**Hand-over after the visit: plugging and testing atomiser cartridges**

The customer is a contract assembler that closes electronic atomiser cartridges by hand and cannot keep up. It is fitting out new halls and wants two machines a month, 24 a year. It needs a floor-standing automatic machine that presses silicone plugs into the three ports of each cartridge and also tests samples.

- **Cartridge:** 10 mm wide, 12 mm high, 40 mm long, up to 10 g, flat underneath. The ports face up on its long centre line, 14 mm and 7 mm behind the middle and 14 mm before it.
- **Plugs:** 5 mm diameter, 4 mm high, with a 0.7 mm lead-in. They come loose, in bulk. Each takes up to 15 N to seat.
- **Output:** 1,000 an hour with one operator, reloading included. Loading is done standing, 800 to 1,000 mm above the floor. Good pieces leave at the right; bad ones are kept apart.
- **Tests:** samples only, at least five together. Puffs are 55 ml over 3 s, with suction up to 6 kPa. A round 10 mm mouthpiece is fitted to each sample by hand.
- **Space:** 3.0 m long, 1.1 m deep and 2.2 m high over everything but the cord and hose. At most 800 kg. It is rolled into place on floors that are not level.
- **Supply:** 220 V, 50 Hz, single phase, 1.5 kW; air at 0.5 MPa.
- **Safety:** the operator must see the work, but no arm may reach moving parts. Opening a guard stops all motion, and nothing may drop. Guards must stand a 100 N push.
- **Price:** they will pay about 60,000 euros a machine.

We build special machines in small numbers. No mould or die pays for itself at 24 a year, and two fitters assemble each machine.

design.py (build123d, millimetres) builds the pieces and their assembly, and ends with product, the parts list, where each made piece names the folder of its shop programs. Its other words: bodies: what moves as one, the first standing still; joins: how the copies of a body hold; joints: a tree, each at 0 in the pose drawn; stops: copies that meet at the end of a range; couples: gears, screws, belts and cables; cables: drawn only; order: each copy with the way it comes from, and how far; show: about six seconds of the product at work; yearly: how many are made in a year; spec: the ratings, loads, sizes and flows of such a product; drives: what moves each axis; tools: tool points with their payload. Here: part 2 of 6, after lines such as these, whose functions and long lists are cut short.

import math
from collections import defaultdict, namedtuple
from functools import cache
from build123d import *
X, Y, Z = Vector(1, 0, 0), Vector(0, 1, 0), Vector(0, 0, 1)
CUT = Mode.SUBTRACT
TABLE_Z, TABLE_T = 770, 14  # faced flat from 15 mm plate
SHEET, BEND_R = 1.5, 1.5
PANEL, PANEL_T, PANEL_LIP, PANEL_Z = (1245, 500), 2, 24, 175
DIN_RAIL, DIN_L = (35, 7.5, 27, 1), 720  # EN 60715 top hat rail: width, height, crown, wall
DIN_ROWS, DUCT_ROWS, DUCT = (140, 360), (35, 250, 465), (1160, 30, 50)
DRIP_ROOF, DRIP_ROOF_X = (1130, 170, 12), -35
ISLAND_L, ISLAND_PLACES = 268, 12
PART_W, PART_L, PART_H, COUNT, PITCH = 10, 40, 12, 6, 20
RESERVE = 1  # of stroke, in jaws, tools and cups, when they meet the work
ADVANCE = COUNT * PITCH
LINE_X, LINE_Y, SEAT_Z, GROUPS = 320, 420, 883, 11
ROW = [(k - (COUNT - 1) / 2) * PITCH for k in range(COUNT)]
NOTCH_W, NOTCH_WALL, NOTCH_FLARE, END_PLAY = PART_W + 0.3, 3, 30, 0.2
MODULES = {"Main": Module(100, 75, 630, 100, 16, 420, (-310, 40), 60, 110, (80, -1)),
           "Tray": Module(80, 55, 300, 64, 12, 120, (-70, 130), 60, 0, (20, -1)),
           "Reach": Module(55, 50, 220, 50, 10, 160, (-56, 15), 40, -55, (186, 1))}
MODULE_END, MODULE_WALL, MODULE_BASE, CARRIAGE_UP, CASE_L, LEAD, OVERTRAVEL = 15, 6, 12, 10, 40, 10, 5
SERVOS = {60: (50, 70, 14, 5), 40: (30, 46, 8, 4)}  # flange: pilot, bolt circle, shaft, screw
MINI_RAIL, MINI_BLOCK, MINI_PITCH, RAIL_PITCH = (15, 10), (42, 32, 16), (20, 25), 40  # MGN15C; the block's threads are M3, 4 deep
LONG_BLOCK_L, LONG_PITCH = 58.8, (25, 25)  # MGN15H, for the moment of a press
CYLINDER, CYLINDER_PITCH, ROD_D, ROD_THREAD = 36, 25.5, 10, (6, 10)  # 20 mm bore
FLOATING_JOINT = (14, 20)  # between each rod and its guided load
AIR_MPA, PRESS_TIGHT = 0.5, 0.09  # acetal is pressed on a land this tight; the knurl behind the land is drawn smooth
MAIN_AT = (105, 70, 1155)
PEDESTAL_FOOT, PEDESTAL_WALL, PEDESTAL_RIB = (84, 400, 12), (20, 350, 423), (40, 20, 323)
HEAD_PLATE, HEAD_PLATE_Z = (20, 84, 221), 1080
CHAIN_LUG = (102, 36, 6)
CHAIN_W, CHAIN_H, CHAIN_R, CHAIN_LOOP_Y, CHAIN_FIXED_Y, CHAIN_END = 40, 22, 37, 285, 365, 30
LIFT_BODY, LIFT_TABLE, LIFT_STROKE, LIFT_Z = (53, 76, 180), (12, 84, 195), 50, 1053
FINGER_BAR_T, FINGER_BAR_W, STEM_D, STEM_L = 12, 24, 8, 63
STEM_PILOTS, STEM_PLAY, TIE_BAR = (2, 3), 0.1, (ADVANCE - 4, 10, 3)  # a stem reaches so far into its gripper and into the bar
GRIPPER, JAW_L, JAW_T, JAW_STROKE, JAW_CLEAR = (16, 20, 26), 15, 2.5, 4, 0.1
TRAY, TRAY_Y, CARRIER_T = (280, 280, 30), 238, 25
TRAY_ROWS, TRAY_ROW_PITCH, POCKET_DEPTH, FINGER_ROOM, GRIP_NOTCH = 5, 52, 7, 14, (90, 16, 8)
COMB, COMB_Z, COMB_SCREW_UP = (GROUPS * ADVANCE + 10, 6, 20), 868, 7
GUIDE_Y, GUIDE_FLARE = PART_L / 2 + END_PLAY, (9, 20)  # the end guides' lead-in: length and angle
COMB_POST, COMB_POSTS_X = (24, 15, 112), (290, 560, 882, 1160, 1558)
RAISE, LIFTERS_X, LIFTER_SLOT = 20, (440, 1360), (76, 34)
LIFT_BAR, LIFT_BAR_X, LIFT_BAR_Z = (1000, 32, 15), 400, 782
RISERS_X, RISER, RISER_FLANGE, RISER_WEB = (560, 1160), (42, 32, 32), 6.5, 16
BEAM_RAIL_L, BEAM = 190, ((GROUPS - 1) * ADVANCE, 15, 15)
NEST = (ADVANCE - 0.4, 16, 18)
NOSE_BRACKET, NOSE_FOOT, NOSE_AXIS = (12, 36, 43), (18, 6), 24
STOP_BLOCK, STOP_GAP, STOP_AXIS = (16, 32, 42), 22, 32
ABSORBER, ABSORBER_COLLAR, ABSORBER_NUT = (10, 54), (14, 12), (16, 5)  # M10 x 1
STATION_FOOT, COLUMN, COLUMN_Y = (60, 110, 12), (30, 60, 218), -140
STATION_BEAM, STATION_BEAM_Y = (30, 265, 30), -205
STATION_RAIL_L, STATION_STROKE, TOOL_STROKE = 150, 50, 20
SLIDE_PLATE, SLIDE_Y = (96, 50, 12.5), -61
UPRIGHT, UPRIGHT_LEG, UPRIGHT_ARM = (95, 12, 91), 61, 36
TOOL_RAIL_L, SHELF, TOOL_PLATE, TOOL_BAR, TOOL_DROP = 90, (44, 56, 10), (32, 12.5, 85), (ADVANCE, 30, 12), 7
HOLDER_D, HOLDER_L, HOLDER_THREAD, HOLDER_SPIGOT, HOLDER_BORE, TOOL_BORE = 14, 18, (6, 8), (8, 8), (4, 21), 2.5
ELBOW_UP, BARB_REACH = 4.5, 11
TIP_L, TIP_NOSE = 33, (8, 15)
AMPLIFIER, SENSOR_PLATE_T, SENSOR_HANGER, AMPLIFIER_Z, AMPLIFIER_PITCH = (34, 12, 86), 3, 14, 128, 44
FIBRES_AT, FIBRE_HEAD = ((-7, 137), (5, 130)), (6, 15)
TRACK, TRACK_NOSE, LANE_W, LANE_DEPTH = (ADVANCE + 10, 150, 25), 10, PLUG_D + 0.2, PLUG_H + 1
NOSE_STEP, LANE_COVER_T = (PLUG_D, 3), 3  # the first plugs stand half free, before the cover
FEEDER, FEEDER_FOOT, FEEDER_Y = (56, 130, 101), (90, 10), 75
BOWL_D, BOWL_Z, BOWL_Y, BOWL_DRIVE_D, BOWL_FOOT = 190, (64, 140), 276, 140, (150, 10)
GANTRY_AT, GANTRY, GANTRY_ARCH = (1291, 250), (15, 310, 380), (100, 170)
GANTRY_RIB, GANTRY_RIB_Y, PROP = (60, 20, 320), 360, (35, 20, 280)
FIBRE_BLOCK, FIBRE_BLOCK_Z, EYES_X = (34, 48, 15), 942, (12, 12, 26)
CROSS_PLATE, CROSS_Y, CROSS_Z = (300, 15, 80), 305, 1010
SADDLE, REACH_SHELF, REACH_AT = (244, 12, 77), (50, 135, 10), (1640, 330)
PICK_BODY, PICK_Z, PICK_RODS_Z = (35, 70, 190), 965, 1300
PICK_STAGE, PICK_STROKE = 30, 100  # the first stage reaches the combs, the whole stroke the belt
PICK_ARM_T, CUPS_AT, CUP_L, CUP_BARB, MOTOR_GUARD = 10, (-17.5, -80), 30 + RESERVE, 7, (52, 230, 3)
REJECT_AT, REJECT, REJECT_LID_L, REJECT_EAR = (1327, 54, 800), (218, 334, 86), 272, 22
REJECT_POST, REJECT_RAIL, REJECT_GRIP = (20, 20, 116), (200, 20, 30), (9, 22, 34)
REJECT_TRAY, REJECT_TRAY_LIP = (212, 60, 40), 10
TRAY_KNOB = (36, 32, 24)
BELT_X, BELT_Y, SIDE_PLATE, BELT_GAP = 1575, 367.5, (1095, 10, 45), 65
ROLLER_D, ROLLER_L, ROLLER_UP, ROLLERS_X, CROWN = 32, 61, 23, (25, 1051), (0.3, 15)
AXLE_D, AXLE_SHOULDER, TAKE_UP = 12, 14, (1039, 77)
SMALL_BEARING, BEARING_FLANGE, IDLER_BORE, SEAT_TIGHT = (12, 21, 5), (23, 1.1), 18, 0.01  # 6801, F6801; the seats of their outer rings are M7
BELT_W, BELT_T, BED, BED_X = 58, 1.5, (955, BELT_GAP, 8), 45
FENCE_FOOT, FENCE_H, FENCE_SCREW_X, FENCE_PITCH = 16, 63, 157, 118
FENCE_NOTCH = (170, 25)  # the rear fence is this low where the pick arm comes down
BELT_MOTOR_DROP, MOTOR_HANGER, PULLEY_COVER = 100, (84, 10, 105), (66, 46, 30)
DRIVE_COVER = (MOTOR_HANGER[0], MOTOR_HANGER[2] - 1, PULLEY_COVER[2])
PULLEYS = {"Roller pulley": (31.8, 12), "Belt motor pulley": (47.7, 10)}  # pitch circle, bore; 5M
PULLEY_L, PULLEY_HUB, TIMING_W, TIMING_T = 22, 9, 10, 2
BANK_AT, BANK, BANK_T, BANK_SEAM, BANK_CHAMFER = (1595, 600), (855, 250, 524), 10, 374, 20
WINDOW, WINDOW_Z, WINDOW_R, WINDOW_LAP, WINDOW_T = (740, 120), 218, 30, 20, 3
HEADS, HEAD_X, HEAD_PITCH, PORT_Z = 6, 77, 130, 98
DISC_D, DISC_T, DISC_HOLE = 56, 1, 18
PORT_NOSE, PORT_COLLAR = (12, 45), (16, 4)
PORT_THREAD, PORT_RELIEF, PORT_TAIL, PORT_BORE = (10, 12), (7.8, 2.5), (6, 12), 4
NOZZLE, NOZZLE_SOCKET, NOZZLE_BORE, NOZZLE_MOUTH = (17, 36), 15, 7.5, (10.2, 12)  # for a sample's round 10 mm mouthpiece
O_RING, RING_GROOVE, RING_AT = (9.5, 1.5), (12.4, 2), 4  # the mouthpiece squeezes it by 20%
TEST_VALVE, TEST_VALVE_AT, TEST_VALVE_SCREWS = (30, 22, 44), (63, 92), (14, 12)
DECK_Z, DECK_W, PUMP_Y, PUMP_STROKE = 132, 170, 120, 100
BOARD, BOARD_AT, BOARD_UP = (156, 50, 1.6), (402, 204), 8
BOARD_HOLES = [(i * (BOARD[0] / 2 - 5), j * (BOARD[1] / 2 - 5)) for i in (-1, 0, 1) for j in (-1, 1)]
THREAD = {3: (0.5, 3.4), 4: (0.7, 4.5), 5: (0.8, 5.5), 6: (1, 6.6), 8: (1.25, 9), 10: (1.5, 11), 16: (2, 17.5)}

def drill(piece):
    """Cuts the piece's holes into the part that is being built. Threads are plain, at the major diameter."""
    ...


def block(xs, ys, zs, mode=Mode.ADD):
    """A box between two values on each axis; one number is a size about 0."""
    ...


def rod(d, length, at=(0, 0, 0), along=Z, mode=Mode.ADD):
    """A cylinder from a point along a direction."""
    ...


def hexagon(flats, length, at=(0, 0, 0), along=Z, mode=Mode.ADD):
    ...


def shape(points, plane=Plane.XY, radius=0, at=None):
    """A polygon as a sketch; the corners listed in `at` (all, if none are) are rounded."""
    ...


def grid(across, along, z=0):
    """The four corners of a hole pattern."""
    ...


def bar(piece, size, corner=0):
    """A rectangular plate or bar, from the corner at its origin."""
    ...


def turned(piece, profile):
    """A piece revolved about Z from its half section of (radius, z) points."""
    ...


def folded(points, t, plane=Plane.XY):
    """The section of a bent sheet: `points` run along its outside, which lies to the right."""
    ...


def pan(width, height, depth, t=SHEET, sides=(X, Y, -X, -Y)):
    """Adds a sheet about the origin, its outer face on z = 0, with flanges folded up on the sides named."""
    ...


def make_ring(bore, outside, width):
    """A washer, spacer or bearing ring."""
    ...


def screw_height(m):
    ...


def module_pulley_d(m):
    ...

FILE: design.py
def module_body(kind):
    """The channel with its profile rail and the buffers that end the stroke; X along it, Z up from its back."""
    m = MODULES[kind]
    inside = (MODULE_END, m.length - MODULE_END)
    with BuildPart() as body:
        block(inside, m.w, (0, m.h - 6))
        block(inside, m.w - 2 * MODULE_WALL, (MODULE_BASE, m.h), CUT)
        block(inside, MINI_RAIL[0], (MODULE_BASE, MODULE_BASE + 8))
        for end, stop in zip(inside, (m.at + m.range[0] - m.car / 2, m.at + m.range[1] + m.car / 2)):
            block((end, stop), (MINI_RAIL[0] / 2, MINI_RAIL[0] / 2 + 6), (MODULE_BASE, MODULE_BASE + 8))
        drill(f"{kind} module body")
    return body.part


def module_end(kind):
    m = MODULES[kind]
    with BuildPart() as end:
        block((0, MODULE_END), m.w, (0, m.h))
        chamfer(end.edges().filter_by(Axis.X).group_by(Axis.Z)[-1], 5)
        rod(m.screw + 12, MODULE_END, (0, 0, screw_height(m)), X, CUT)
    return end.part


def module_end_plate(kind):
    m = MODULES[kind]
    with BuildPart() as plate:
        block((-2, 0), m.w, (0, m.h))
        chamfer(plate.edges().filter_by(Axis.X).group_by(Axis.Z)[-1], 5)
    return plate.part


def module_bearing(kind):
    m = MODULES[kind]
    with BuildPart() as bearing:
        rod(m.screw + 12, MODULE_END - 4, (2, 0, screw_height(m)), X)
        rod(m.screw - 1.95, MODULE_END, (0, 0, screw_height(m)), X, CUT)
    return bearing.part


def module_screw(kind):
    m = MODULES[kind]
    with BuildPart() as screw:
        rod(m.screw - 2, m.length + (28 if m.fold else 11), (2, 0, screw_height(m)), X)
        rod(m.screw, m.length - 2 * MODULE_END + 3.9, (MODULE_END - 1.95, 0, screw_height(m)), X)
    return screw.part


def module_carriage(kind):
    """Ball nut and rail block in one; its ears pass the cover on both sides and carry the top plate."""
    m = MODULES[kind]
    inner = m.w - 2 * MODULE_WALL - 2
    with BuildPart() as carriage:
        block(m.car, inner, (MODULE_BASE + 1, m.h + 1))
        block(m.car, m.w - 8, (m.h + 1, m.h + CARRIAGE_UP))
        block(m.car, inner - 8, (m.h - 4, m.h + 1), CUT)
        block(m.car, MINI_RAIL[0] + 0.06, (0, MODULE_BASE + 8.03), CUT)
        rod(m.screw + 0.1, m.car, (-m.car / 2, 0, screw_height(m)), X, CUT)
        drill(f"{kind} module carriage")
    return carriage.part


def module_cover(kind):
    m = MODULES[kind]
    with BuildPart() as cover:
        block((MODULE_END, m.length - MODULE_END), m.w - 2 * MODULE_WALL - 12, (m.h - 2, m.h))
        for x, y, z in grid(m.length - 2 * MODULE_END - 14, m.w * 0.35, m.h):  # sunk screws
            rod(6, 0.6, (x + m.length / 2, y, z), -Z, CUT)
    return cover.part


def module_case(kind):
    """The coupling's housing, or the belt's case where the motor is folded back."""
    m = MODULES[kind]
    axis, pilot = screw_height(m), SERVOS[m.flange][0]
    with BuildPart() as case:
        if m.fold:
            side = math.copysign(1, m.fold)
            near, far = -side * m.w / 2, m.fold + side * (m.flange / 2 + 8)
            block((m.length, m.length + CASE_L - 2), (near, far), (0, m.h + 2))
            block((m.length + 10, m.length + CASE_L), (near + 3 * side, far - 3 * side), (3, m.h - 1), CUT)
            rod(m.screw + 2, 10, (m.length, 0, axis), X, CUT)
            rod(pilot + 0.05, 10, (m.length, m.fold, axis), X, CUT)
            for k in range(4):  # sunk screws
                for z, way in ((0, Z), (m.h + 2, -Z)):
                    rod(6, 1.5, (m.length + CASE_L / 2, near + (far - near) * (k + 0.5) / 4, z), way, CUT)
        else:
            block((m.length, m.length + CASE_L), m.flange, (axis - m.flange / 2, axis + m.flange / 2))
            rod(pilot + 0.05, CASE_L, (m.length, 0, axis), X, CUT)
        drill(f"{kind} module case")
    return case.part


def module_lid(kind):
    m = MODULES[kind]
    side = math.copysign(1, m.fold)
    with BuildPart() as lid:
        block((m.length + CASE_L - 2, m.length + CASE_L), (-side * m.w / 2, m.fold + side * (m.flange / 2 + 8)), (0, m.h + 2))
    return lid.part


def module_pulley(kind, motor):
    m = MODULES[kind]
    with BuildPart() as pulley:
        start = (m.length + 12, m.fold * motor, screw_height(m))
        rod(module_pulley_d(m), 16, start, X)
        rod(SERVOS[m.flange][2] if motor else m.screw - 2, 16, start, X, CUT)
    return pulley.part


def belt_section(plane, first, second, t):
    """A closed belt round two wheels, each given as (centre, diameter)."""
    (a, ra), (b, rb) = ((Vector(centre), d / 2) for centre, d in (first, second))
    along, sine = (b - a).normalized(), (ra - rb) / (b - a).length
    normals = [along * sine + Z.cross(along) * side * math.sqrt(1 - sine ** 2) for side in (-1, 1)]
    with BuildSketch(plane) as section:
        for extra, mode in ((t, Mode.ADD), (0, CUT)):
            p, q = ([centre + n * (r + extra) for n in normals] for centre, r in ((a, ra), (b, rb)))
            with BuildLine():
                ThreePointArc(p[0], a - along * (ra + extra), p[1])
                Line(p[1], q[1])
                ThreePointArc(q[1], b + along * (rb + extra), q[0])
                Line(q[0], p[0])
            make_face(mode=mode)
    return section.sketch


def module_belt(kind):
    m = MODULES[kind]
    wheels = [((y, screw_height(m)), module_pulley_d(m)) for y in (0, m.fold)]
    with BuildPart() as belt:
        extrude(belt_section(Plane.YZ.offset(m.length + 14), *wheels, TIMING_T), amount=12, dir=X)
    return belt.part


def make_coupling():
    m = MODULES["Tray"]
    with BuildPart() as coupling:
        rod(30, 30, (m.length + 3, 0, screw_height(m)), X)
        rod(m.screw - 2, 11, (m.length + 3, 0, screw_height(m)), X, CUT)
        rod(SERVOS[m.flange][2], 19, (m.length + 14, 0, screw_height(m)), X, CUT)
    return coupling.part


def home_sensor(kind):
    side = MODULES[kind].home[1]
    with BuildPart() as sensor:
        block((0, 26), (0, side * 8), 14)
        block((8, 14), (side * 8, side * 22), 6)
    return sensor.part


def motor_case(piece, flange, length, pilot, shaft):
    """Flange face at z = 0, the winding and the encoder's cap behind it."""
    with BuildPart() as case:
        block(flange, flange, (-6, 0))
        chamfer(case.edges().filter_by(Axis.Z), 2)
        rod(pilot, 2)
        with BuildSketch(Plane.XY.offset(-length)) as section:
            Rectangle(flange, flange)
            chamfer(section.vertices(), flange * 0.36)
        extrude(amount=length - 6)
        rod(flange * 0.55 + 0.6, length * 0.55 + 0.2, (0, 0, -11.9), -Z, CUT)
        rod(shaft + 0.06, length * 0.55 + 24, (0, 0, 2), -Z, CUT)
        drill(piece)
    return case.part


def motor_rotor(flange, length, shaft, out):
    with BuildPart() as rotor:
        rod(shaft, out + length * 0.55 + 20, (0, 0, out), -Z)
        rod(flange * 0.55, length * 0.55, (0, 0, -12), -Z)
    return rotor.part


SERVO_L = {"Main": 120, "Tray": 95, "Reach": 85}


def servo_case(kind):
    flange = MODULES[kind].flange
    return motor_case(f"{kind} servo", flange, SERVO_L[kind], SERVOS[flange][0], SERVOS[flange][2])


def servo_rotor(kind):
    flange = MODULES[kind].flange
    return motor_rotor(flange, SERVO_L[kind], SERVOS[flange][2], 25)


def make_belt_motor():
    with BuildPart() as motor:
        block(80, 80, (-45, 0))
        fillet(motor.edges().filter_by(Axis.Z), 6)
        rod(78, 85, (0, 0, -45), -Z)
        rod(10.06, 30, along=-Z, mode=CUT)
        rod(50.6, 10.2, (0, 0, -14.9), -Z, CUT)
        drill("Belt motor")
    return motor.part


def make_belt_motor_shaft():
    with BuildPart() as shaft:
        rod(10, 64, (0, 0, 35), -Z)
        rod(50, 10, (0, 0, -15), -Z)
    return shaft.part


def pulley(piece):
    """Flanged timing pulley; the hub comes first. It is drawn at its pitch circle without teeth."""
    d, bore = PULLEYS[piece]
    r, hub, rim = d / 2, bore / 2 + 6, d / 2 + 2.5
    return turned(piece, [(bore / 2, 0), (hub, 0), (hub, PULLEY_HUB), (rim, PULLEY_HUB), (rim, PULLEY_HUB + 1), (r, PULLEY_HUB + 1),
                          (r, PULLEY_L - 1), (rim, PULLEY_L - 1), (rim, PULLEY_L), (bore / 2, PULLEY_L)])


def make_roller_pulley():
    return pulley("Roller pulley")


def make_belt_motor_pulley():
    return pulley("Belt motor pulley")


def timing_belt(upper, lower, drop):
    with BuildPart() as belt:
        extrude(belt_section(Plane.XZ, ((0, 0), PULLEYS[upper][0]), ((0, -drop), PULLEYS[lower][0]), TIMING_T), amount=TIMING_W / 2, both=True)
    return belt.part


def mini_rail(piece, length):
    with BuildPart() as rail:
        block((0, length), MINI_RAIL[0], (0, MINI_RAIL[1]))
        for side in (-1, 1):
            block((0, length), (side * (MINI_RAIL[0] / 2 - 1.5), side * MINI_RAIL[0]), (5.5, 8), CUT)
        drill(piece)
    return rail.part


def rail_block(piece, length):
    _, width, height = MINI_BLOCK
    with BuildPart() as carriage:
        block(length, width, (4, height))
        block(length, MINI_RAIL[0] + 0.06, (0, MINI_RAIL[1] + 0.03), CUT)
        for side in (-1, 1):
            block(length, (side * (MINI_RAIL[0] / 2 - 1.4), side * MINI_RAIL[0] / 1.9), (5.53, 7.97))
        drill(piece)
    return carriage.part


def make_rail_block():
    return rail_block("Rail block", MINI_BLOCK[0])


def make_long_rail_block():
    return rail_block("Long rail block", LONG_BLOCK_L)


# out: from the nose to the load; nut: diameter, length and stub of the stroke nut on the tail rod; spare: of stroke at each end, behind outside stops
Cylinder20 = namedtuple("Cylinder20", "length stroke out nut spare", defaults=(0,))
CYLINDERS = {"Advance": Cylinder20(175, ADVANCE, 64, None, 2.5), "Slide": Cylinder20(145, STATION_STROKE, 39, (20, 63, 12)), "Tool": Cylinder20(85, TOOL_STROKE, 23, (30, 32, 20))}
PISTON_L, CYLINDER_NOSE = 8, 16


def cylinder_body(kind):
    """20 mm bore; the nose is z = 0 and the rod comes out toward +Z."""
    c = CYLINDERS[kind]
    with BuildPart() as body:
        if kind == "Tool":
            block(CYLINDER + 4, CYLINDER + 4, (-6, 0))
            rod(30, c.length, along=-Z)
        else:
            block(CYLINDER, CYLINDER, (-c.length, 0))
            chamfer(body.edges().filter_by(Axis.Z), 2)
            for x in (-1, 1):
                for y in (-7, 7):
                    block((x * (CYLINDER / 2 - 3), x * CYLINDER), (y - 2, y + 2), (-c.length, 0), CUT)  # slots for the reed switches
            for point in grid(CYLINDER_PITCH, CYLINDER_PITCH, -c.length):
                rod(6, 4, point, mode=CUT)
        rod(20, c.stroke + 2 * c.spare + PISTON_L, (0, 0, -CYLINDER_NOSE), -Z, CUT)
        rod(ROD_D + 0.06, c.length if c.nut else CYLINDER_NOSE, along=-Z, mode=CUT)
        drill(f"{kind} cylinder")
    return body.part


def cylinder_rod(kind):
    c = CYLINDERS[kind]
    piston, shoulder = CYLINDER_NOSE + c.spare + c.stroke, c.out - FLOATING_JOINT[1]
    with BuildPart() as part:
        rod(*ROD_THREAD, (0, 0, shoulder))
        rod(ROD_D, shoulder + (c.length + c.stroke + c.nut[1] + c.nut[2] if c.nut else piston), (0, 0, shoulder), -Z)
        rod(19.94, PISTON_L, (0, 0, -piston), -Z)
        if c.nut:
            rod(c.nut[0], c.nut[1], (0, 0, -c.length - c.stroke), -Z)
            hexagon(14, 6, (0, 0, -c.length - c.stroke - c.nut[1]), -Z)
    return part.part


def make_floating_joint():
    """Lets a rod stand 0.5 off its load's line; the ball inside is drawn fixed."""
    (d, length), (thread, engaged) = FLOATING_JOINT, ROD_THREAD
    with BuildPart() as joint:
        rod(d, length - 5)
        hexagon(12, length)
        rod(thread, engaged, (0, 0, length))
        rod(thread, engaged + 2, mode=CUT)
    return joint.part


def make_shock_absorber():
    """The face of its stop collar is z = 0. The plunger, 7 long, is drawn pressed in"""
    (d, length), (collar, collar_l) = ABSORBER, ABSORBER_COLLAR
    return turned("Shock absorber", [(0, -length), (d / 2 - 0.6, -length), (d / 2, 0.6 - length), (d / 2, -collar_l), (collar / 2, -collar_l), (collar / 2, 0),
                                     (4, 0), (4, -3), (3, -3), (3, 0), (0, 0)])


def make_flow_valve():
    with BuildPart() as valve:
        rod(5, 4, along=-Z)
        hexagon(8, 4)
        rod(10, 11, (0, 0, 4))
        rod(6, 9, (0, 0, 15))
    return valve.part


Guided = namedtuple("Guided", "size bore stroke out plate rods rod_d rod_l")
GUIDED = {"Beam lifter": Guided((110, 42, 60), 25, RAISE, LIFT_BAR_Z - TABLE_Z + TABLE_T, (70, 30, 12), 48, 12, 58),
          "Pick lift": Guided((PICK_BODY[1], PICK_BODY[0], PICK_BODY[2]), 20, PICK_STROKE, 35, (68, 33, 10), 50, 10, PICK_RODS_Z - PICK_Z - 35)}


def guided_body(piece):
    """Cylinder with two guide rods; its nose is z = 0."""
    g = GUIDED[piece]
    with BuildPart() as body:
        block(g.size[0], g.size[1], (-g.size[2], 0))
        chamfer(body.edges().filter_by(Axis.Z), 2)
        rod(g.bore, g.stroke + PISTON_L, (0, 0, -CYLINDER_NOSE), -Z, CUT)
        rod(ROD_D + 0.06, CYLINDER_NOSE, along=-Z, mode=CUT)
        for side in (-1, 1):
            rod(g.rod_d + 0.06, g.size[2], (side * g.rods / 2, 0, 0), -Z, CUT)
        drill(piece)
    return body.part


def guided_rods(piece):
    g = GUIDED[piece]
    with BuildPart() as rods:
        block(g.plate[0], g.plate[1], (g.out - g.plate[2], g.out))
        fillet(rods.edges().filter_by(Axis.Z), 6)
        rod(ROD_D, g.out + CYLINDER_NOSE + g.stroke, (0, 0, g.out), -Z)
        rod(g.bore - 0.06, PISTON_L, (0, 0, -CYLINDER_NOSE - g.stroke), -Z)
        for side in (-1, 1):
            rod(g.rod_d, g.out + g.rod_l, (side * g.rods / 2, 0, g.out), -Z)
        drill(f"{piece} rods")
    return rods.part


LIFT_SCREWS_Z, LIFT_BORE, LIFT_ROD = (52, 122, 174), 16, 8


def make_loader_lift():
    """Twin-piston slide table: its back is x = 0, the end plate's underside z = 0."""
    depth, width, height = LIFT_BODY
    with BuildPart() as body:
        block((0, depth - 0.05), width, (12, 12 + height))
        block((12, 40), (-width / 2, -12), (12 + height, 30 + height))
        rod(16, 32, (26, -24, 30 + height))  # shock absorber
        for y in (-20, 20):
            rod(LIFT_BORE, LIFT_STROKE + PISTON_L, (depth / 2, y, 12 + CYLINDER_NOSE), mode=CUT)
            rod(LIFT_ROD + 0.06, CYLINDER_NOSE, (depth / 2, y, 12), mode=CUT)
        drill("Loader lift")
    return body.part


def make_loader_lift_table():
    depth, (t, width, height) = LIFT_BODY[0], LIFT_TABLE
    with BuildPart() as table:
        block((depth, depth + t), width, (0, height))
        block((5, depth), width, (0, 10))
        for y in (-20, 20):
            rod(LIFT_ROD, 12 + CYLINDER_NOSE + LIFT_STROKE, (depth / 2, y, 0))
            rod(LIFT_BORE - 0.06, PISTON_L, (depth / 2, y, 12 + CYLINDER_NOSE + LIFT_STROKE))
        with BuildSketch(Plane.YZ.offset(depth + t)):
            with Locations(*((0, z) for z in LIFT_SCREWS_Z)):
                Circle(5)
            with Locations(*((y, z) for y in (-30, 0, 30) for z in (116, 132, 156, 172) if y or z in (132, 156)), *((y, z) for y in (-18, 18) for z in (36, 100, 164))):
                Circle(2.5)
        extrude(amount=-t, mode=CUT)
        drill("Loader lift table")
    return table.part


FIXED_JAW_X = -PART_W / 2 - JAW_CLEAR
SHUT_JAW_X = FIXED_JAW_X + PART_W - RESERVE


def add_jaw(face, side, top, width):
    """A jaw that reaches down from z = top, with a lead-in; its back lies toward side * X."""
    tip, back = -GRIPPER[2] - JAW_L, face + side * JAW_T
    extrude(shape([(face, top), (face, tip + 1.5), (face + side, tip), (back, tip), (back, top)], Plane.XZ), amount=width / 2, both=True)


def make_gripper():
    """Hangs under z = 0, with its fixed jaw on the -X side."""
    w, d, h = GRIPPER
    with BuildPart() as body:
        block(w, d, (-h, 0))
        add_jaw(FIXED_JAW_X, -1, -h, 10)
        block((1 - w / 2, w / 2), 8.06, (1.97 - h, 7.03 - h), CUT)
        block((1 - w / 2, 0), 8.06, (7 - h, 10.1 - h), CUT)
        block((SHUT_JAW_X - 0.5, w / 2), 8.06, (-h, 2 - h), CUT)
        rod(STEM_D + STEM_PLAY, STEM_PILOTS[0], along=-Z, mode=CUT)
        drill("Gripper")
    return body.part


def make_gripper_jaw():
    w, _, h = GRIPPER
    tail, face = 1 - w / 2 + JAW_STROKE, SHUT_JAW_X + JAW_STROKE
    with BuildPart() as jaw:
        block((tail, face + JAW_T), 8, (2 - h, 7 - h))
        block((tail, 0), 8, (7 - h, 10 - h))
        add_jaw(face, 1, 2 - h, 8)
    return jaw.part


def make_vacuum_cup():
    """A 4 mm bellows cup, small enough to seal on a cartridge, on a holder whose barb swivels to +Y."""
    holder = [(0, 6), (2.5, 6), (2.5, 0), (5, 0), (5, -12), (3.5, -12), (3.5, 8 - CUP_L)]
    bellows = [(1.5, 6 - CUP_L), (2.5, 4 - CUP_L), (1.3, 2 - CUP_L), (2, -CUP_L), (1.6, -CUP_L), (0.6, 2 - CUP_L), (0.6, 1 - CUP_BARB), (0, 1 - CUP_BARB)]
    with BuildPart() as cup:
        revolve(shape(holder + bellows, Plane.XZ), Axis.Z)
        rod(2.5, BARB_REACH, (0, 0, -CUP_BARB), Y)
        rod(1.2, BARB_REACH, (0, 0, -CUP_BARB), Y, CUT)
    return cup.part


def make_hose_elbow():
    """Its barb swivels to +Y."""
    with BuildPart() as elbow:
        rod(HOLDER_THREAD[0], 3.5, along=-Z)
        rod(9, 7)
        hexagon(7, 2, (0, 0, 7))
        rod(2.5, BARB_REACH, (0, 0, ELBOW_UP), Y)
        rod(TOOL_BORE, ELBOW_UP + 4.5, (0, 0, -3.5), mode=CUT)
        rod(1.2, BARB_REACH, (0, 0, ELBOW_UP), Y, CUT)
    return elbow.part


def make_fibre_head():
    with BuildPart() as head:
        rod(*FIBRE_HEAD, along=-Z)
        hexagon(9, 3)
        rod(5, 3, (0, 0, 3))
    return head.part


def make_linear_feeder():
    """Shakes the track that is screwed to its top; the stroke of a few tenths is no joint here."""
    width, length, height = FEEDER
    with BuildPart() as feeder:
        block(FEEDER_FOOT[0], length, (0, FEEDER_FOOT[1]))
        block(width, length - 50, (FEEDER_FOOT[1], height - 35))
        block(width, length, (height - 15, height))
        for y in (10 - length / 2, length / 2 - 25):  # leaf springs
            extrude(shape([(y, FEEDER_FOOT[1]), (y + 3, FEEDER_FOOT[1]), (y + 15, height - 15), (y + 12, height - 15)], Plane.YZ), amount=width / 2 - 4, both=True)
        drill("Linear feeder")
    return feeder.part


def make_bowl_drive():
    width, t = BOWL_FOOT
    with BuildPart() as drive:
        block(width, width, (0, t))
        fillet(drive.edges().filter_by(Axis.Z), 12)
        rod(BOWL_DRIVE_D, BOWL_Z[0])
        drill("Bowl drive")
    return drive.part


def make_feeder_bowl():
    """Stands the plugs upright and parts them into six lanes. Its spiral track is drawn as level steps."""
    r, (under, rim), floor = BOWL_D / 2, BOWL_Z, FEEDER[2] + TRACK[2] - LANE_DEPTH
    steps = [(r - 3 - 7 * (k + dr), floor - 17 * k) for k in range(3) for dr in (0, 1)]
    outlet = TRACK[1] - TRACK_NOSE + 1 - BOWL_Y
    with BuildPart() as bowl:
        revolve(shape([(0, under), (r - 14, under), (r, floor - 10), (r, rim), (0, rim)], Plane.XZ), Axis.Z)
        block(TRACK[0], (outlet, 0), (floor - 8, floor + LANE_DEPTH))
        revolve(shape([(0, rim), (r - 3, rim), *steps, (steps[-1][0], under + 6), (0, under + 6)], Plane.XZ), Axis.Z, mode=CUT)
        for x in ROW:
            block((x - LANE_W / 2, x + LANE_W / 2), (outlet, 0), (floor, floor + LANE_DEPTH + 1), CUT)
        drill("Feeder bowl")
    return bowl.part


def make_chain_end():
    """End bracket of the cable chain, on z = 0; the links hang on its -Y side."""
    with BuildPart() as end:
        block(CHAIN_W, (-CHAIN_END, 0), (0, CHAIN_H))
        block(CHAIN_W - 6, (-CHAIN_END, 0), (3, CHAIN_H), CUT)
        for side in (-1, 1):
            rod(8, 1.5, (side * CHAIN_W / 2, 10 - CHAIN_END, CHAIN_H / 2), X * -side, CUT)
        drill("Chain end")
    return end.part


def amplifier_case(piece):
    with BuildPart() as amplifier:
        block(AMPLIFIER[0], (-AMPLIFIER[1], 0), (0, AMPLIFIER[2]))
        fillet(amplifier.edges().filter_by(Axis.Z).group_by(Axis.Y)[0], 2)
        drill(piece)
    return amplifier.part


def make_amplifier():
    return amplifier_case("Amplifier")


def make_plug_amplifier():
    return amplifier_case("Plug amplifier")


def make_test_valve():
    """Lies behind y = 0, with its coil below. It joins a pump to its port to draw, and to the open air to blow out."""
    width, depth, height = TEST_VALVE
    with BuildPart() as valve:
        block(width, (0, depth), height)
        rod(20, 30, (0, depth / 2, -height / 2), -Z)
        rod(10, 12, (width / 2, depth / 2, 0), X)  # exhaust, with the relief valves
        drill("Test valve")
    return valve.part


PUMP_BARREL = (46, 54, PUMP_STROKE + 20)


def make_pump_frame():
    """Piston pump: foot with the port, head, spine, and the stepper whose rotor is the lead screw's nut."""
    head = 30 + PUMP_BARREL[2]
    with BuildPart() as frame:
        block(60, 92, (0, 8))
        block(60, 60, (8, 30))
        block((30, 42), 50, (0, head + 110))
        block(60, 60, (head, head + 12))
        block(60, 60, (head + 100, head + 110))
        block(57, 57, (head + 110, head + 170))
        rod(ROD_D + 0.06, 170, (0, 0, head), mode=CUT)
        rod(4, 30, mode=CUT)
        rod(4, 12, (15, 0, head), mode=CUT)
        rod(3, 30, (0, 0, 18), Y, CUT)
        rod(10, 3, (42, 12, head - 35), -X, CUT)
        drill("Pump frame")
    return frame.part


def make_pump_piston():
    return turned("Pump piston", [(0, 30), (PUMP_BARREL[0] / 2 - 0.03, 30), (PUMP_BARREL[0] / 2 - 0.03, 50), (ROD_D / 2, 50), (ROD_D / 2, 278), (0, 278)])


# ======================================================================================================================
# Loader and tray
# ======================================================================================================================

def make_pedestal_foot():
    return bar("Pedestal foot", PEDESTAL_FOOT, 5)


def make_pedestal_wall():
    return bar("Pedestal wall", PEDESTAL_WALL)


def make_pedestal_rib():
    return bar("Pedestal rib", PEDESTAL_RIB)


def make_head_plate():
    with BuildPart() as plate:
        t, width, height = HEAD_PLATE
        extrude(shape([(0, 0), (width, 0), (width, height), (0, height)], Plane.YZ, 6, (0, 1)), amount=t, dir=X)
        drill("Head plate")
    return plate.part


def make_chain_lug():
    return bar("Chain lug", CHAIN_LUG, 3)


HEAD_AT = Vector(MAIN_AT[0] + MODULES["Main"].h + CARRIAGE_UP + HEAD_PLATE[0], MAIN_AT[1] + MODULES["Main"].at, LIFT_Z)  # the lift's origin
FINGERS_AT = Vector(LINE_X, LINE_Y, LIFT_Z) - HEAD_AT


def make_finger_bar():
    """Under the lift's end plate; it reaches forward to the row of fingers."""
    front, back, tip = FINGERS_AT.Y - FINGER_BAR_W / 2, FINGERS_AT.Y + FINGER_BAR_W / 2, FINGERS_AT.X + ADVANCE / 2 + 2
    side, rear = LIFT_BODY[0] + LIFT_TABLE[0], 30
    with BuildPart() as plate:
        extrude(shape([(10, front), (tip, front), (tip, back), (side, back), (side, rear), (10, rear)], radius=6), amount=FINGER_BAR_T, dir=-Z)
        drill("Finger bar")
    return plate.part


def stem_profile():
    """A tube whose ends are piloted; the gripper's top is z = 0."""
    bore, r, low, high = THREAD[4][1] / 2, STEM_D / 2, -STEM_PILOTS[0], STEM_L + STEM_PILOTS[1]
    return [(bore, low), (r - 0.3, low), (r, low + 0.3), (r, high - 0.3), (r - 0.3, high), (bore, high)]


def make_finger_stem():
    return turned("Finger stem", stem_profile())


def make_tie_bar():
    """Across the backs of the grippers, so that none can turn."""
    return bar("Tie bar", TIE_BAR, 2)


def make_tray_carrier():
    with BuildPart() as carrier:
        with BuildSketch():
            RectangleRounded(*TRAY[:2], 6)
        extrude(amount=CARRIER_T)
        drill("Tray carrier")
    return carrier.part


POCKET = (PART_L + 8, PART_W + 0.4)  # between its round ends a cartridge has 0.5 of play
FINGER_GROOVE = (2 * ADVANCE + FINGER_ROOM + 2, FINGER_ROOM)


def make_tray():
    """Two groups of cartridges lie in each row, with a groove across them for the fingers, and a grip under each side."""
    width, depth, t = TRAY
    with BuildPart() as tray:
        with BuildSketch():
            RectangleRounded(width, depth, 6)
        extrude(amount=t)
        with BuildSketch(Plane.XY.offset(t)):
            with GridLocations(PITCH, TRAY_ROW_PITCH, 2 * COUNT, TRAY_ROWS):
                SlotOverall(*POCKET, rotation=90)
            with GridLocations(0, TRAY_ROW_PITCH, 1, TRAY_ROWS):
                SlotOverall(*FINGER_GROOVE)
        extrude(amount=-POCKET_DEPTH, mode=CUT)
        with BuildSketch(), GridLocations(width, 0, 2, 1):
            RectangleRounded(2 * GRIP_NOTCH[1], GRIP_NOTCH[0], 6)
        extrude(amount=GRIP_NOTCH[2], mode=CUT)
        drill("Tray")
    return tray.part


# ======================================================================================================================
# Walking beam
# ======================================================================================================================

def notched(length, height, floor, count):
    """The outline of a bar about x = 0 with flat-floored notches at the cartridges' pitch, each with a lead-in."""
    wall, flare = NOTCH_W / 2, (height - floor - NOTCH_WALL) * math.tan(math.radians(NOTCH_FLARE))
    side = [(wall + flare, height), (wall, floor + NOTCH_WALL), (wall, floor)]
    notch = [*side, *((-x, z) for x, z in side[::-1])]
    notches = [(((count - 1) / 2 - k) * PITCH + x, z) for k in range(count) for x, z in notch]
    return [(-length / 2, 0), (length / 2, 0), (length / 2, height), *notches, (-length / 2, height)]


def make_fixed_comb():
    with BuildPart() as comb:
        extrude(shape(notched(COMB[0], COMB[2], SEAT_Z - COMB_Z, GROUPS * COUNT), Plane.XZ), amount=COMB[1], dir=Y)
        drill("Fixed comb")
    return comb.part


def make_end_guide():
    """Lies on a comb's outer face at y = 0, and centres the cartridges lengthwise each time that they are set down."""
    length, angle = GUIDE_FLARE
    lip = Vector(0, COMB[2]) + Vector(0, length).rotate(Axis.Z, -angle)
    with BuildPart() as guide:
        extrude(folded([lip, (0, COMB[2]), (0, 0)], SHEET, Plane.YZ), amount=COMB[0] / 2, both=True)
        drill("End guide")
    return guide.part


BEAM_Z = LIFT_BAR_Z + LIFT_BAR[2] + MINI_BLOCK[2] + RISER[2]
NEST_FLOOR = SEAT_Z - RAISE / 2 - BEAM_Z - BEAM[2]


def make_nest():
    with BuildPart() as nest:
        extrude(shape(notched(NEST[0], NEST[2], NEST_FLOOR, COUNT), Plane.XZ), amount=NEST[1] / 2, both=True)
        drill("Nest")
    return nest.part


def make_comb_post():
    return bar("Comb post", COMB_POST)


def make_lift_bar():
    return bar("Lift bar", LIFT_BAR)


def make_centre_beam():
    return bar("Centre beam", BEAM)


def make_beam_riser():
    with BuildPart() as riser:
        block(RISER[0], RISER[1], (0, RISER_FLANGE))
        block(RISER[0], RISER_WEB, (0, RISER[2]))
        drill("Beam riser")
    return riser.part


def make_stop_block():
    return bar("Stop block", STOP_BLOCK)

def make_nose_bracket():
    """Carries a cylinder by its nose, at x = 0; the foot points along the rod."""
    t, width, height = NOSE_BRACKET
    with BuildPart() as bracket:
        block((0, t), width, (0, height))
        block((0, t + NOSE_FOOT[0]), width, (0, NOSE_FOOT[1]))
        drill("Nose bracket")
    return bracket.part


# ======================================================================================================================
# Stations
# ======================================================================================================================

def make_station_foot():
    return bar("Station foot", STATION_FOOT, 5)


def make_station_column():
    return bar("Station column", COLUMN)


def make_station_beam():
    return bar("Station beam", STATION_BEAM)


def make_slide_plate():
    return bar("Slide plate", SLIDE_PLATE, 4)


def make_station_upright():
    """Stands beside the beam; its arm reaches over the beam to the cylinder's rod."""
    width, t, height = UPRIGHT
    under = height - UPRIGHT_ARM
    with BuildPart() as upright:
        outline = [(0, 0), (UPRIGHT_LEG, 0), (UPRIGHT_LEG, under), (width, under), (width, height), (0, height)]
        extrude(shape(outline, Plane.XZ, 5.5, (2, 3, 4)), amount=t, dir=Y)
        drill("Station upright")
    return upright.part


def make_cylinder_shelf():
    return bar("Cylinder shelf", SHELF, 3)


def make_tool_plate():
    return bar("Tool plate", TOOL_PLATE)


def make_tool_bar():
    return bar("Tool bar", TOOL_BAR, 3)


def tool_holder_profile():
    """From the spigot's end up to the thread's; the shoulder that seats is z = 0."""
    r, (thread, engaged), (spigot, lead), bore = HOLDER_D / 2, HOLDER_THREAD, HOLDER_SPIGOT, TOOL_BORE / 2
    low, s, t = -HOLDER_L - lead, (spigot + PRESS_TIGHT) / 2, thread / 2
    wide, step = HOLDER_BORE[0] / 2, low + HOLDER_BORE[1]
    return [(bore, step), (wide, step), (wide, low), (s - 0.5, low), (s, low + 0.5), (s, -HOLDER_L), (r - 0.5, -HOLDER_L), (r, 0.5 - HOLDER_L), (r, -0.5), (r - 0.5, 0),
            (t - 0.75, 0), (t - 0.75, 2), (t, 2), (t, engaged - 0.7), (t - 0.7, engaged), (bore, engaged)]


def make_tool_holder():
    return turned("Tool holder", tool_holder_profile())


def tool_tip_profile():
    r, (nose, nose_l), (spigot, lead), bore = HOLDER_D / 2, TIP_NOSE, HOLDER_SPIGOT, TOOL_BORE / 2
    return [(bore, -TIP_L), (nose / 2 - 0.5, -TIP_L), (nose / 2, 0.5 - TIP_L), (nose / 2, nose_l - TIP_L), (r - 0.5, nose_l - TIP_L), (r, nose_l + 0.5 - TIP_L),
            (r, -0.5), (r - 0.5, 0), (spigot / 2 + 0.4, 0), (spigot / 2, -0.4), (spigot / 2, -lead - 1), (bore, -lead - 1)]


def make_tool_tip():
    return turned("Tool tip", tool_tip_profile())


def sensor_plate(piece, count):
    """Hangs from the beam's front end, at x = 0, and carries the amplifiers to the left of it."""
    right, top = SENSOR_HANGER / 2, STATION_FOOT[2] + COLUMN[2] + STATION_BEAM[2] - AMPLIFIER_Z - 2
    left, shoulder = right - AMPLIFIER[0] - 4 - (count - 1) * AMPLIFIER_PITCH, AMPLIFIER[2] - 2
    with BuildPart() as plate:
        extrude(shape([(left, 2), (right, 2), (right, top), (-right, top), (-right, shoulder), (left, shoulder)], Plane.XZ, 2), amount=SENSOR_PLATE_T, dir=-Y)
        drill(piece)
    return plate.part


def make_sensor_plate():
    return sensor_plate("Sensor plate", 1)


def make_twin_sensor_plate():
    return sensor_plate("Twin sensor plate", 2)


LANE_RUN = TRACK[1] - TRACK_NOSE


def make_feed_track():
    """Six lanes, open toward the bowl. The first plug of each stands on y = 0, under a tool."""
    width, length, t = TRACK
    with BuildPart() as track:
        with BuildSketch(), Locations((0, length / 2 - TRACK_NOSE)):
            RectangleRounded(width, length, 3)
        extrude(amount=t)
        with BuildSketch(Plane.XY.offset(t)), Locations(*((x, LANE_RUN / 2) for x in ROW)):
            SlotCenterToCenter(LANE_RUN, LANE_W, rotation=90)
        extrude(amount=-LANE_DEPTH, mode=CUT)
        block(width, (-TRACK_NOSE, NOSE_STEP[0]), (t - NOSE_STEP[1], t), CUT)
        drill("Feed track")
    return track.part


def make_lane_cover():
    """Keeps the plugs upright, and holds the second of each lane back when the first is lifted."""
    return bar("Lane cover", (TRACK[0], LANE_RUN - NOSE_STEP[0], LANE_COVER_T), 3)


# ======================================================================================================================
# Unloader and reject box
# ======================================================================================================================

def make_gantry_plate():
    t, width, height = GANTRY
    near, far, top = LINE_Y - GANTRY_AT[1] - GANTRY_ARCH[0] / 2, LINE_Y - GANTRY_AT[1] + GANTRY_ARCH[0] / 2, GANTRY_ARCH[1]
    with BuildPart() as plate:
        outline = [(0, 0), (near, 0), (near, top), (far, top), (far, 0), (width, 0), (width, height), (0, height)]
        extrude(shape(outline, Plane.YZ, 15, (2, 3, 6, 7)), amount=t, dir=X)
        drill("Gantry plate")
    return plate.part


def make_gantry_rib():
    return bar("Gantry rib", GANTRY_RIB)


def make_gantry_prop():
    return bar("Gantry prop", PROP)


def make_cross_plate():
    return bar("Cross plate", CROSS_PLATE)


def make_saddle():
    return bar("Saddle", SADDLE)


def make_reach_shelf():
    return bar("Reach shelf", REACH_SHELF, 3)


def make_motor_guard():
    return bar("Motor guard", MOTOR_GUARD, 3)


def make_fibre_block():
    return bar("Fibre block", FIBRE_BLOCK)


def make_pick_arm():
    (x, y), stem, reach, wing = CUPS_AT, PICK_BODY[0] / 2, ADVANCE / 2, FINGER_BAR_W / 2
    right, left = ([(x + s * reach, y - wing), (x + s * reach, y + wing), (s * stem, y + wing), (s * stem, PICK_BODY[1] / 2)] for s in (1, -1))
    with BuildPart() as arm:
        extrude(shape(right + left[::-1], radius=6), amount=PICK_ARM_T, dir=-Z)
        drill("Pick arm")
    return arm.part


def make_reject_pan():
    with BuildPart() as part:
        pan(*REJECT, sides=(X, Y, -X))
        drill("Reject pan")
    return part.part


def make_reject_tray():
    """Hangs by its end lips in the box's open end, between the lid and the rear wall; the tab in front takes the knob."""
    (width, depth, height), bend = REJECT_TRAY, BEND_R + SHEET
    x, y, lip = width / 2, depth / 2, width / 2 + REJECT_TRAY_LIP
    with BuildPart() as tray:
        extrude(folded([(-lip, height), (-x, height), (-x, 0), (x, 0), (x, height), (lip, height)], SHEET, Plane.XZ), amount=y - bend, both=True)
        extrude(folded([(-y, height + 2 * SHEET), (-y, 0), (y, 0), (y, height)], SHEET, Plane.YZ), amount=x - bend, both=True)
        block(TRAY_KNOB[0], (-y, SHEET - y), (height, height + 2 * SHEET + TRAY_KNOB[2]))
        drill("Reject tray")
    return tray.part


def make_reject_knob():
    return bar("Reject knob", TRAY_KNOB, 3)


def make_reject_lid():
    """Front and top of the box; the ear on its left is screwed to the post."""
    width, _, height = REJECT
    with BuildPart() as lid:
        extrude(folded([(REJECT_LID_L, height + SHEET), (-SHEET, height + SHEET), (-SHEET, 0)], SHEET, Plane.YZ), amount=width, dir=X)
        block((-REJECT_EAR, 0), (-SHEET, 0), (0, height - 4))
        drill("Reject lid")
    return lid.part


def make_reject_grip():
    return bar("Reject grip", REJECT_GRIP, 3)


def make_reject_post():
    return bar("Reject post", REJECT_POST)


def make_reject_rail():
    return bar("Reject rail", REJECT_RAIL)


# ======================================================================================================================
# Conveyor
# ======================================================================================================================

def make_side_plate():
    length, t, height = SIDE_PLATE
    with BuildPart() as plate:
        with BuildSketch(Plane.XZ):
            Rectangle(length, height, align=Align.MIN)
            with Locations((TAKE_UP[0], ROLLER_UP)):
                SlotOverall(TAKE_UP[1], AXLE_D + 0.3, mode=CUT)
        extrude(amount=-t)
        drill("Side plate")
    return plate.part


def make_belt_bed():
    return bar("Belt bed", BED)


def fence(piece, notch=None):
    """About the middle of its outer edge; the foot lies on the side plate."""
    end = SIDE_PLATE[0] / 2
    with BuildPart() as sheet:
        extrude(folded([(0, 0), (FENCE_FOOT, 0), (FENCE_FOOT, FENCE_H)], SHEET, Plane.YZ), amount=end, both=True)
        if notch:
            block((end - notch[0], end), (0, FENCE_FOOT), (notch[1], FENCE_H), CUT)
        drill(piece)
    return sheet.part


def make_fence():
    return fence("Fence")


def make_rear_fence():
    return fence("Rear fence", FENCE_NOTCH)


def drive_roller_profile():
    """Along Z about its middle, crowned so that the belt tracks; the long journal takes the pulley."""
    r, j, s, half, outer = ROLLER_D / 2, AXLE_D / 2, AXLE_SHOULDER / 2, ROLLER_L / 2, BELT_GAP / 2 + SIDE_PLATE[1]
    shoulder, rim = BELT_GAP / 2 - BEARING_FLANGE[1] - 0.1, r - CROWN[0]
    ends = [[(0, end), (j - 0.5, end), (j, end - 0.5), (j, shoulder), (s, shoulder), (s, half), (rim - 0.5, half), (rim, half - 0.5), (r, half - CROWN[1])]
            for end in (outer - 2, outer + 3.5 + PULLEY_L)]
    return [*((radius, -z) for radius, z in ends[0]), *ends[1][::-1]]


def make_drive_roller():
    return turned("Drive roller", drive_roller_profile())


def seated_bore(seat, width, bore, length):
    """The inside of a sleeve with a bearing seat in each end, from z = length back to 0."""
    r = (seat - SEAT_TIGHT) / 2
    end = [(r + 0.5, 0), (r, 0.5), (r, width), (bore / 2, width)]
    return [*((r, length - z) for r, z in end), *end[::-1]]


def idler_profile():
    r = ROLLER_D / 2
    return [(r - 0.5, 0), (r, 0.5), (r, ROLLER_L - 0.5), (r - 0.5, ROLLER_L), *seated_bore(*SMALL_BEARING[1:], IDLER_BORE, ROLLER_L)]


def make_idler_roller():
    return turned("Idler roller", idler_profile())


def idler_axle_profile():
    j, s, half, end = AXLE_D / 2, AXLE_SHOULDER / 2, ROLLER_L / 2 - SMALL_BEARING[2], BELT_GAP / 2 + SIDE_PLATE[1] + 3
    upper = [(s, half), (j, half), (j, end - 0.5), (j - 0.5, end), (0, end)]
    return [*((r, -z) for r, z in upper[::-1]), *upper]


def make_idler_axle():
    return turned("Idler axle", idler_axle_profile())


def make_conveyor_belt():
    with BuildPart() as belt:
        extrude(belt_section(Plane.XZ, *(((x, ROLLER_UP), ROLLER_D) for x in ROLLERS_X), BELT_T), amount=BELT_W / 2, both=True)
    return belt.part


def make_motor_hanger():
    return bar("Motor hanger", MOTOR_HANGER)


def belt_cover(piece, size):
    """Guards one end of the timing belt; its open side looks at the table."""
    with BuildPart() as cover:
        pan(*size, sides=(X, Y, -X))
        drill(piece)
    return cover.part


def make_pulley_cover():
    return belt_cover("Pulley cover", PULLEY_COVER)


def make_drive_cover():
    return belt_cover("Drive cover", DRIVE_COVER)


# ======================================================================================================================
# Test bank
# ======================================================================================================================

BANK_INNER = BANK[0] - 2 * BANK_T
HEADS_X = [HEAD_X + k * HEAD_PITCH for k in range(HEADS)]


def make_bank_cheek():
    _, depth, height = BANK
    top = height - SHEET
    with BuildPart() as cheek:
        extrude(shape([(0, 0), (depth, 0), (depth, top), (BANK_CHAMFER, top), (0, top - BANK_CHAMFER)], Plane.YZ, 3, (3, 4)), amount=BANK_T, dir=X)
        drill("Bank cheek")
    return cheek.part


def make_bank_front():
    with BuildPart() as front:
        with BuildSketch(Plane.XZ):
            Rectangle(BANK_INNER, BANK_SEAM, align=Align.MIN)
            with Locations((BANK_INNER / 2, WINDOW_Z)):
                RectangleRounded(*WINDOW, WINDOW_R, mode=CUT)
        extrude(amount=-BANK_T)
        drill("Bank front")
    return front.part


def make_window_pane():
    """Keeps fingers from the pumps."""
    return bar("Window pane", (*(side + 2 * WINDOW_LAP for side in WINDOW), WINDOW_T), 3)


def make_bank_cover():
    width, depth, height = BANK
    lean = SHEET * math.tan(math.radians(22.5))
    with BuildPart() as cover:
        section = [(depth + SHEET, height), (BANK_CHAMFER - lean, height), (-SHEET, height - SHEET - BANK_CHAMFER + lean), (-SHEET, BANK_SEAM + 2)]
        extrude(folded(section, SHEET, Plane.YZ), amount=width, dir=X)
        drill("Bank cover")
    return cover.part


def make_bank_back():
    return bar("Bank back", (BANK[0], SHEET, BANK[2] - 4))


def make_pump_deck():
    return bar("Pump deck", (BANK_INNER, DECK_W, BANK_T))


def make_sensor_board():
    """Carries a pressure sensor for each head."""
    with BuildPart() as board:
        with BuildSketch():
            RectangleRounded(*BOARD[:2], 2)
            with Locations(*BOARD_HOLES):
                Circle(1.6, mode=CUT)
        extrude(amount=BOARD[2])
    return board.part


def make_head_disc():
    return make_ring(DISC_HOLE, DISC_D, DISC_T)


def port_stem_profile():
    """Hollow; the collar bears on the bank's front at z = 0, and a hose goes on the tail."""
    (collar, collar_l), (thread, thread_l), (relief, relief_l), bore = PORT_COLLAR, PORT_THREAD, PORT_RELIEF, PORT_BORE / 2
    nose, tip, t, tail, end = (PORT_NOSE[0] + PRESS_TIGHT) / 2, -collar_l - PORT_NOSE[1], thread / 2, PORT_TAIL[0] / 2, thread_l + PORT_TAIL[1]
    return [(bore, tip), (nose - 0.5, tip), (nose, tip + 0.5), (nose, -collar_l), (collar / 2 - 0.5, -collar_l), (collar / 2, 0.5 - collar_l), (collar / 2, 0),
            (relief / 2, 0), (relief / 2, relief_l), (t, relief_l), (t, thread_l - 1), (t - 1, thread_l), (tail, thread_l), (tail, end - 0.5), (tail - 0.5, end), (bore, end)]


def make_port_stem():
    return turned("Port stem", port_stem_profile())


def nozzle_profile():
    """Its socket looks toward +Z; the mouth takes a sample by its mouthpiece."""
    (d, length), socket, mouth, depth = NOZZLE, PORT_NOSE[0] / 2, NOZZLE_MOUTH[0] / 2, NOZZLE_MOUTH[1]
    return [(mouth + 0.5, 0), (d / 2 - 1, 0), (d / 2, 1), (d / 2, length - 0.5), (d / 2 - 0.5, length), (socket + 0.4, length), (socket, length - 0.4),
            (socket, length - NOZZLE_SOCKET), (NOZZLE_BORE / 2, length - NOZZLE_SOCKET), (NOZZLE_BORE / 2, depth), (mouth, depth), (mouth, 0.5)]


def make_test_nozzle():
    with BuildPart() as nozzle:
        revolve(shape(nozzle_profile(), Plane.XZ), Axis.Z)
        rod(*RING_GROOVE, (0, 0, RING_AT - RING_GROOVE[1] / 2), mode=CUT)
    return nozzle.part


# ======================================================================================================================
# Electrics and valves
# ======================================================================================================================

def make_control_panel():
    with BuildPart() as panel:
        pan(*PANEL, PANEL_LIP, PANEL_T, (Y, -Y))
        drill("Control panel")
    return panel.part


def make_drip_roof():
    """Over the panel's devices, against what falls or runs through the table."""
    with BuildPart() as roof:
        pan(*DRIP_ROOF, sides=(Y,))
        drill("Drip roof")
    return roof.part


def make_din_rail():
    width, height, crown, t = DIN_RAIL
    with BuildPart() as rail:
        block(DIN_L, crown, (0, height))
        block(DIN_L, width, (height - t, height))
        block(DIN_L, crown - 2 * t, (t, height), CUT)
        drill("DIN rail")
    return rail.part


def make_wiring_duct():
    length, width, height = DUCT
    with BuildPart() as duct:
        block(length, width, (0, height))
        block(length, width - 3, (2, height), CUT)
        with Locations((0, 0, height)), GridLocations(40, 0, length // 40, 1):
            Box(14, width, 2 * height - 16, mode=CUT)
        drill("Wiring duct")
    return duct.part


ON_RAIL = {"Main breaker": (36, 85, 75), "Branch breaker": (18, 85, 75), "Belt breaker": (18, 85, 75), "Fuse holder": (18, 80, 65), "Control supply": (60, 125, 115),
           "Stepper supply": (85, 125, 125), "PLC": (150, 90, 85), "IO module": (40, 90, 85), "Safety relay": (23, 100, 115),
           "Contactor": (45, 78, 90), "Relay": (16, 78, 70), "Terminal strip": (120, 50, 45), "Belt controller": (60, 100, 95)}


def rail_device(piece):
    """Clips over the DIN rail, with a shelf of terminals above and below its front."""
    width, height, depth = ON_RAIL[piece]
    rail, lip, crown, t = DIN_RAIL
    with BuildPart() as device:
        block(width, height, (3, depth * 0.7))
        block(width, height * 0.55, (3, depth))
        block(width, rail, (lip - t, lip), CUT)
        block(width, crown + 1, (0, lip), CUT)
        with BuildSketch(Plane.XY.offset(depth * 0.7)), GridLocations(9, height * 0.78, int(width // 9), 2):
            Rectangle(4, 4)
        extrude(amount=-5, mode=CUT)
    return device.part


def make_main_breaker():
    return rail_device("Main breaker")


def make_branch_breaker():
    return rail_device("Branch breaker")


def make_belt_breaker():
    return rail_device("Belt breaker")


def make_fuse_holder():
    return rail_device("Fuse holder")


def make_control_supply():
    return rail_device("Control supply")


def make_stepper_supply():
    return rail_device("Stepper supply")


def make_plc():
    return rail_device("PLC")


def make_io_module():
    return rail_device("IO module")


def make_safety_relay():
    return rail_device("Safety relay")


def make_contactor():
    return rail_device("Contactor")


def make_relay():
    return rail_device("Relay")


def make_terminal_strip():
    return rail_device("Terminal strip")


def make_belt_controller():
    return rail_device("Belt controller")


ON_PANEL = {"Servo drive": (50, 150, 150), "Stepper driver": (90, 150, 70)}


def panel_device(piece):
    """A drive with a mounting ear at each end, cooling ribs and three plugs."""
    width, height, depth = ON_PANEL[piece]
    with BuildPart() as device:
        block(width, height + 26, (0, 3))
        block(width, height, (3, depth))
        for y in range(-60, 61, 15):
            block((width / 2 - 8, width / 2), (y - 4, y + 4), (10, depth), CUT)
        for y in (-48, 0, 48):
            block((-14, 2), (y - 17, y + 17), (depth, depth + 10))
        drill(piece)
    return device.part


def make_servo_drive():
    return panel_device("Servo drive")


def make_stepper_driver():
    return panel_device("Stepper driver")


def make_valve_island():
    """Valves and ejectors on a manifold; it hangs under z = 0."""
    with BuildPart() as island:
        block(ISLAND_L, 60, (-24, 0))
        block(40, (-44, -30), (-20, -4))  # multi-pin socket
        with Locations((0, 0, -41)), GridLocations(19, 0, ISLAND_PLACES, 1):
            Box(18, 96, 34)
        drill("Valve island")
    return island.part


def make_dump_valve():
    with BuildPart() as valve:
        block(90, 40, (-6, 0))
        block(56, 40, (-50, -6))
        block(30, 30, (-95, -50))
        drill("Dump valve")
    return valve.part


# The grommets are pushed in and hold by ribs or a lip, which are drawn as a plain press fit
def make_grommet():
    return turned("Grommet", [(15, -TABLE_T), (18, -TABLE_T), (18, 0), (22, 0), (22, 2), (15, 2)])


def make_lead_grommet():
    return turned("Lead grommet", [(2.5, -3), (4, -3), (4, 0), (6, 0), (6, 1.5), (2.5, 1.5)])


def make_sheet_grommet():
    return turned("Sheet grommet", [(11, -4), (13, -4), (13, 0), (16, 0), (16, 2), (11, 2)])


# ======================================================================================================================
# Layout, written in the order of assembly
# ======================================================================================================================

places, bodies, where = defaultdict(list), defaultdict(list, frame=[]), {}
joins, joints, stops, couples, drives, screws, order = [], [], [], [], [], {}, []


def numbers(vector):
    return [round(v, 3) + 0 for v in Vector(vector)]


def piece_of(copy):
    return copy.rpartition("-")[0]
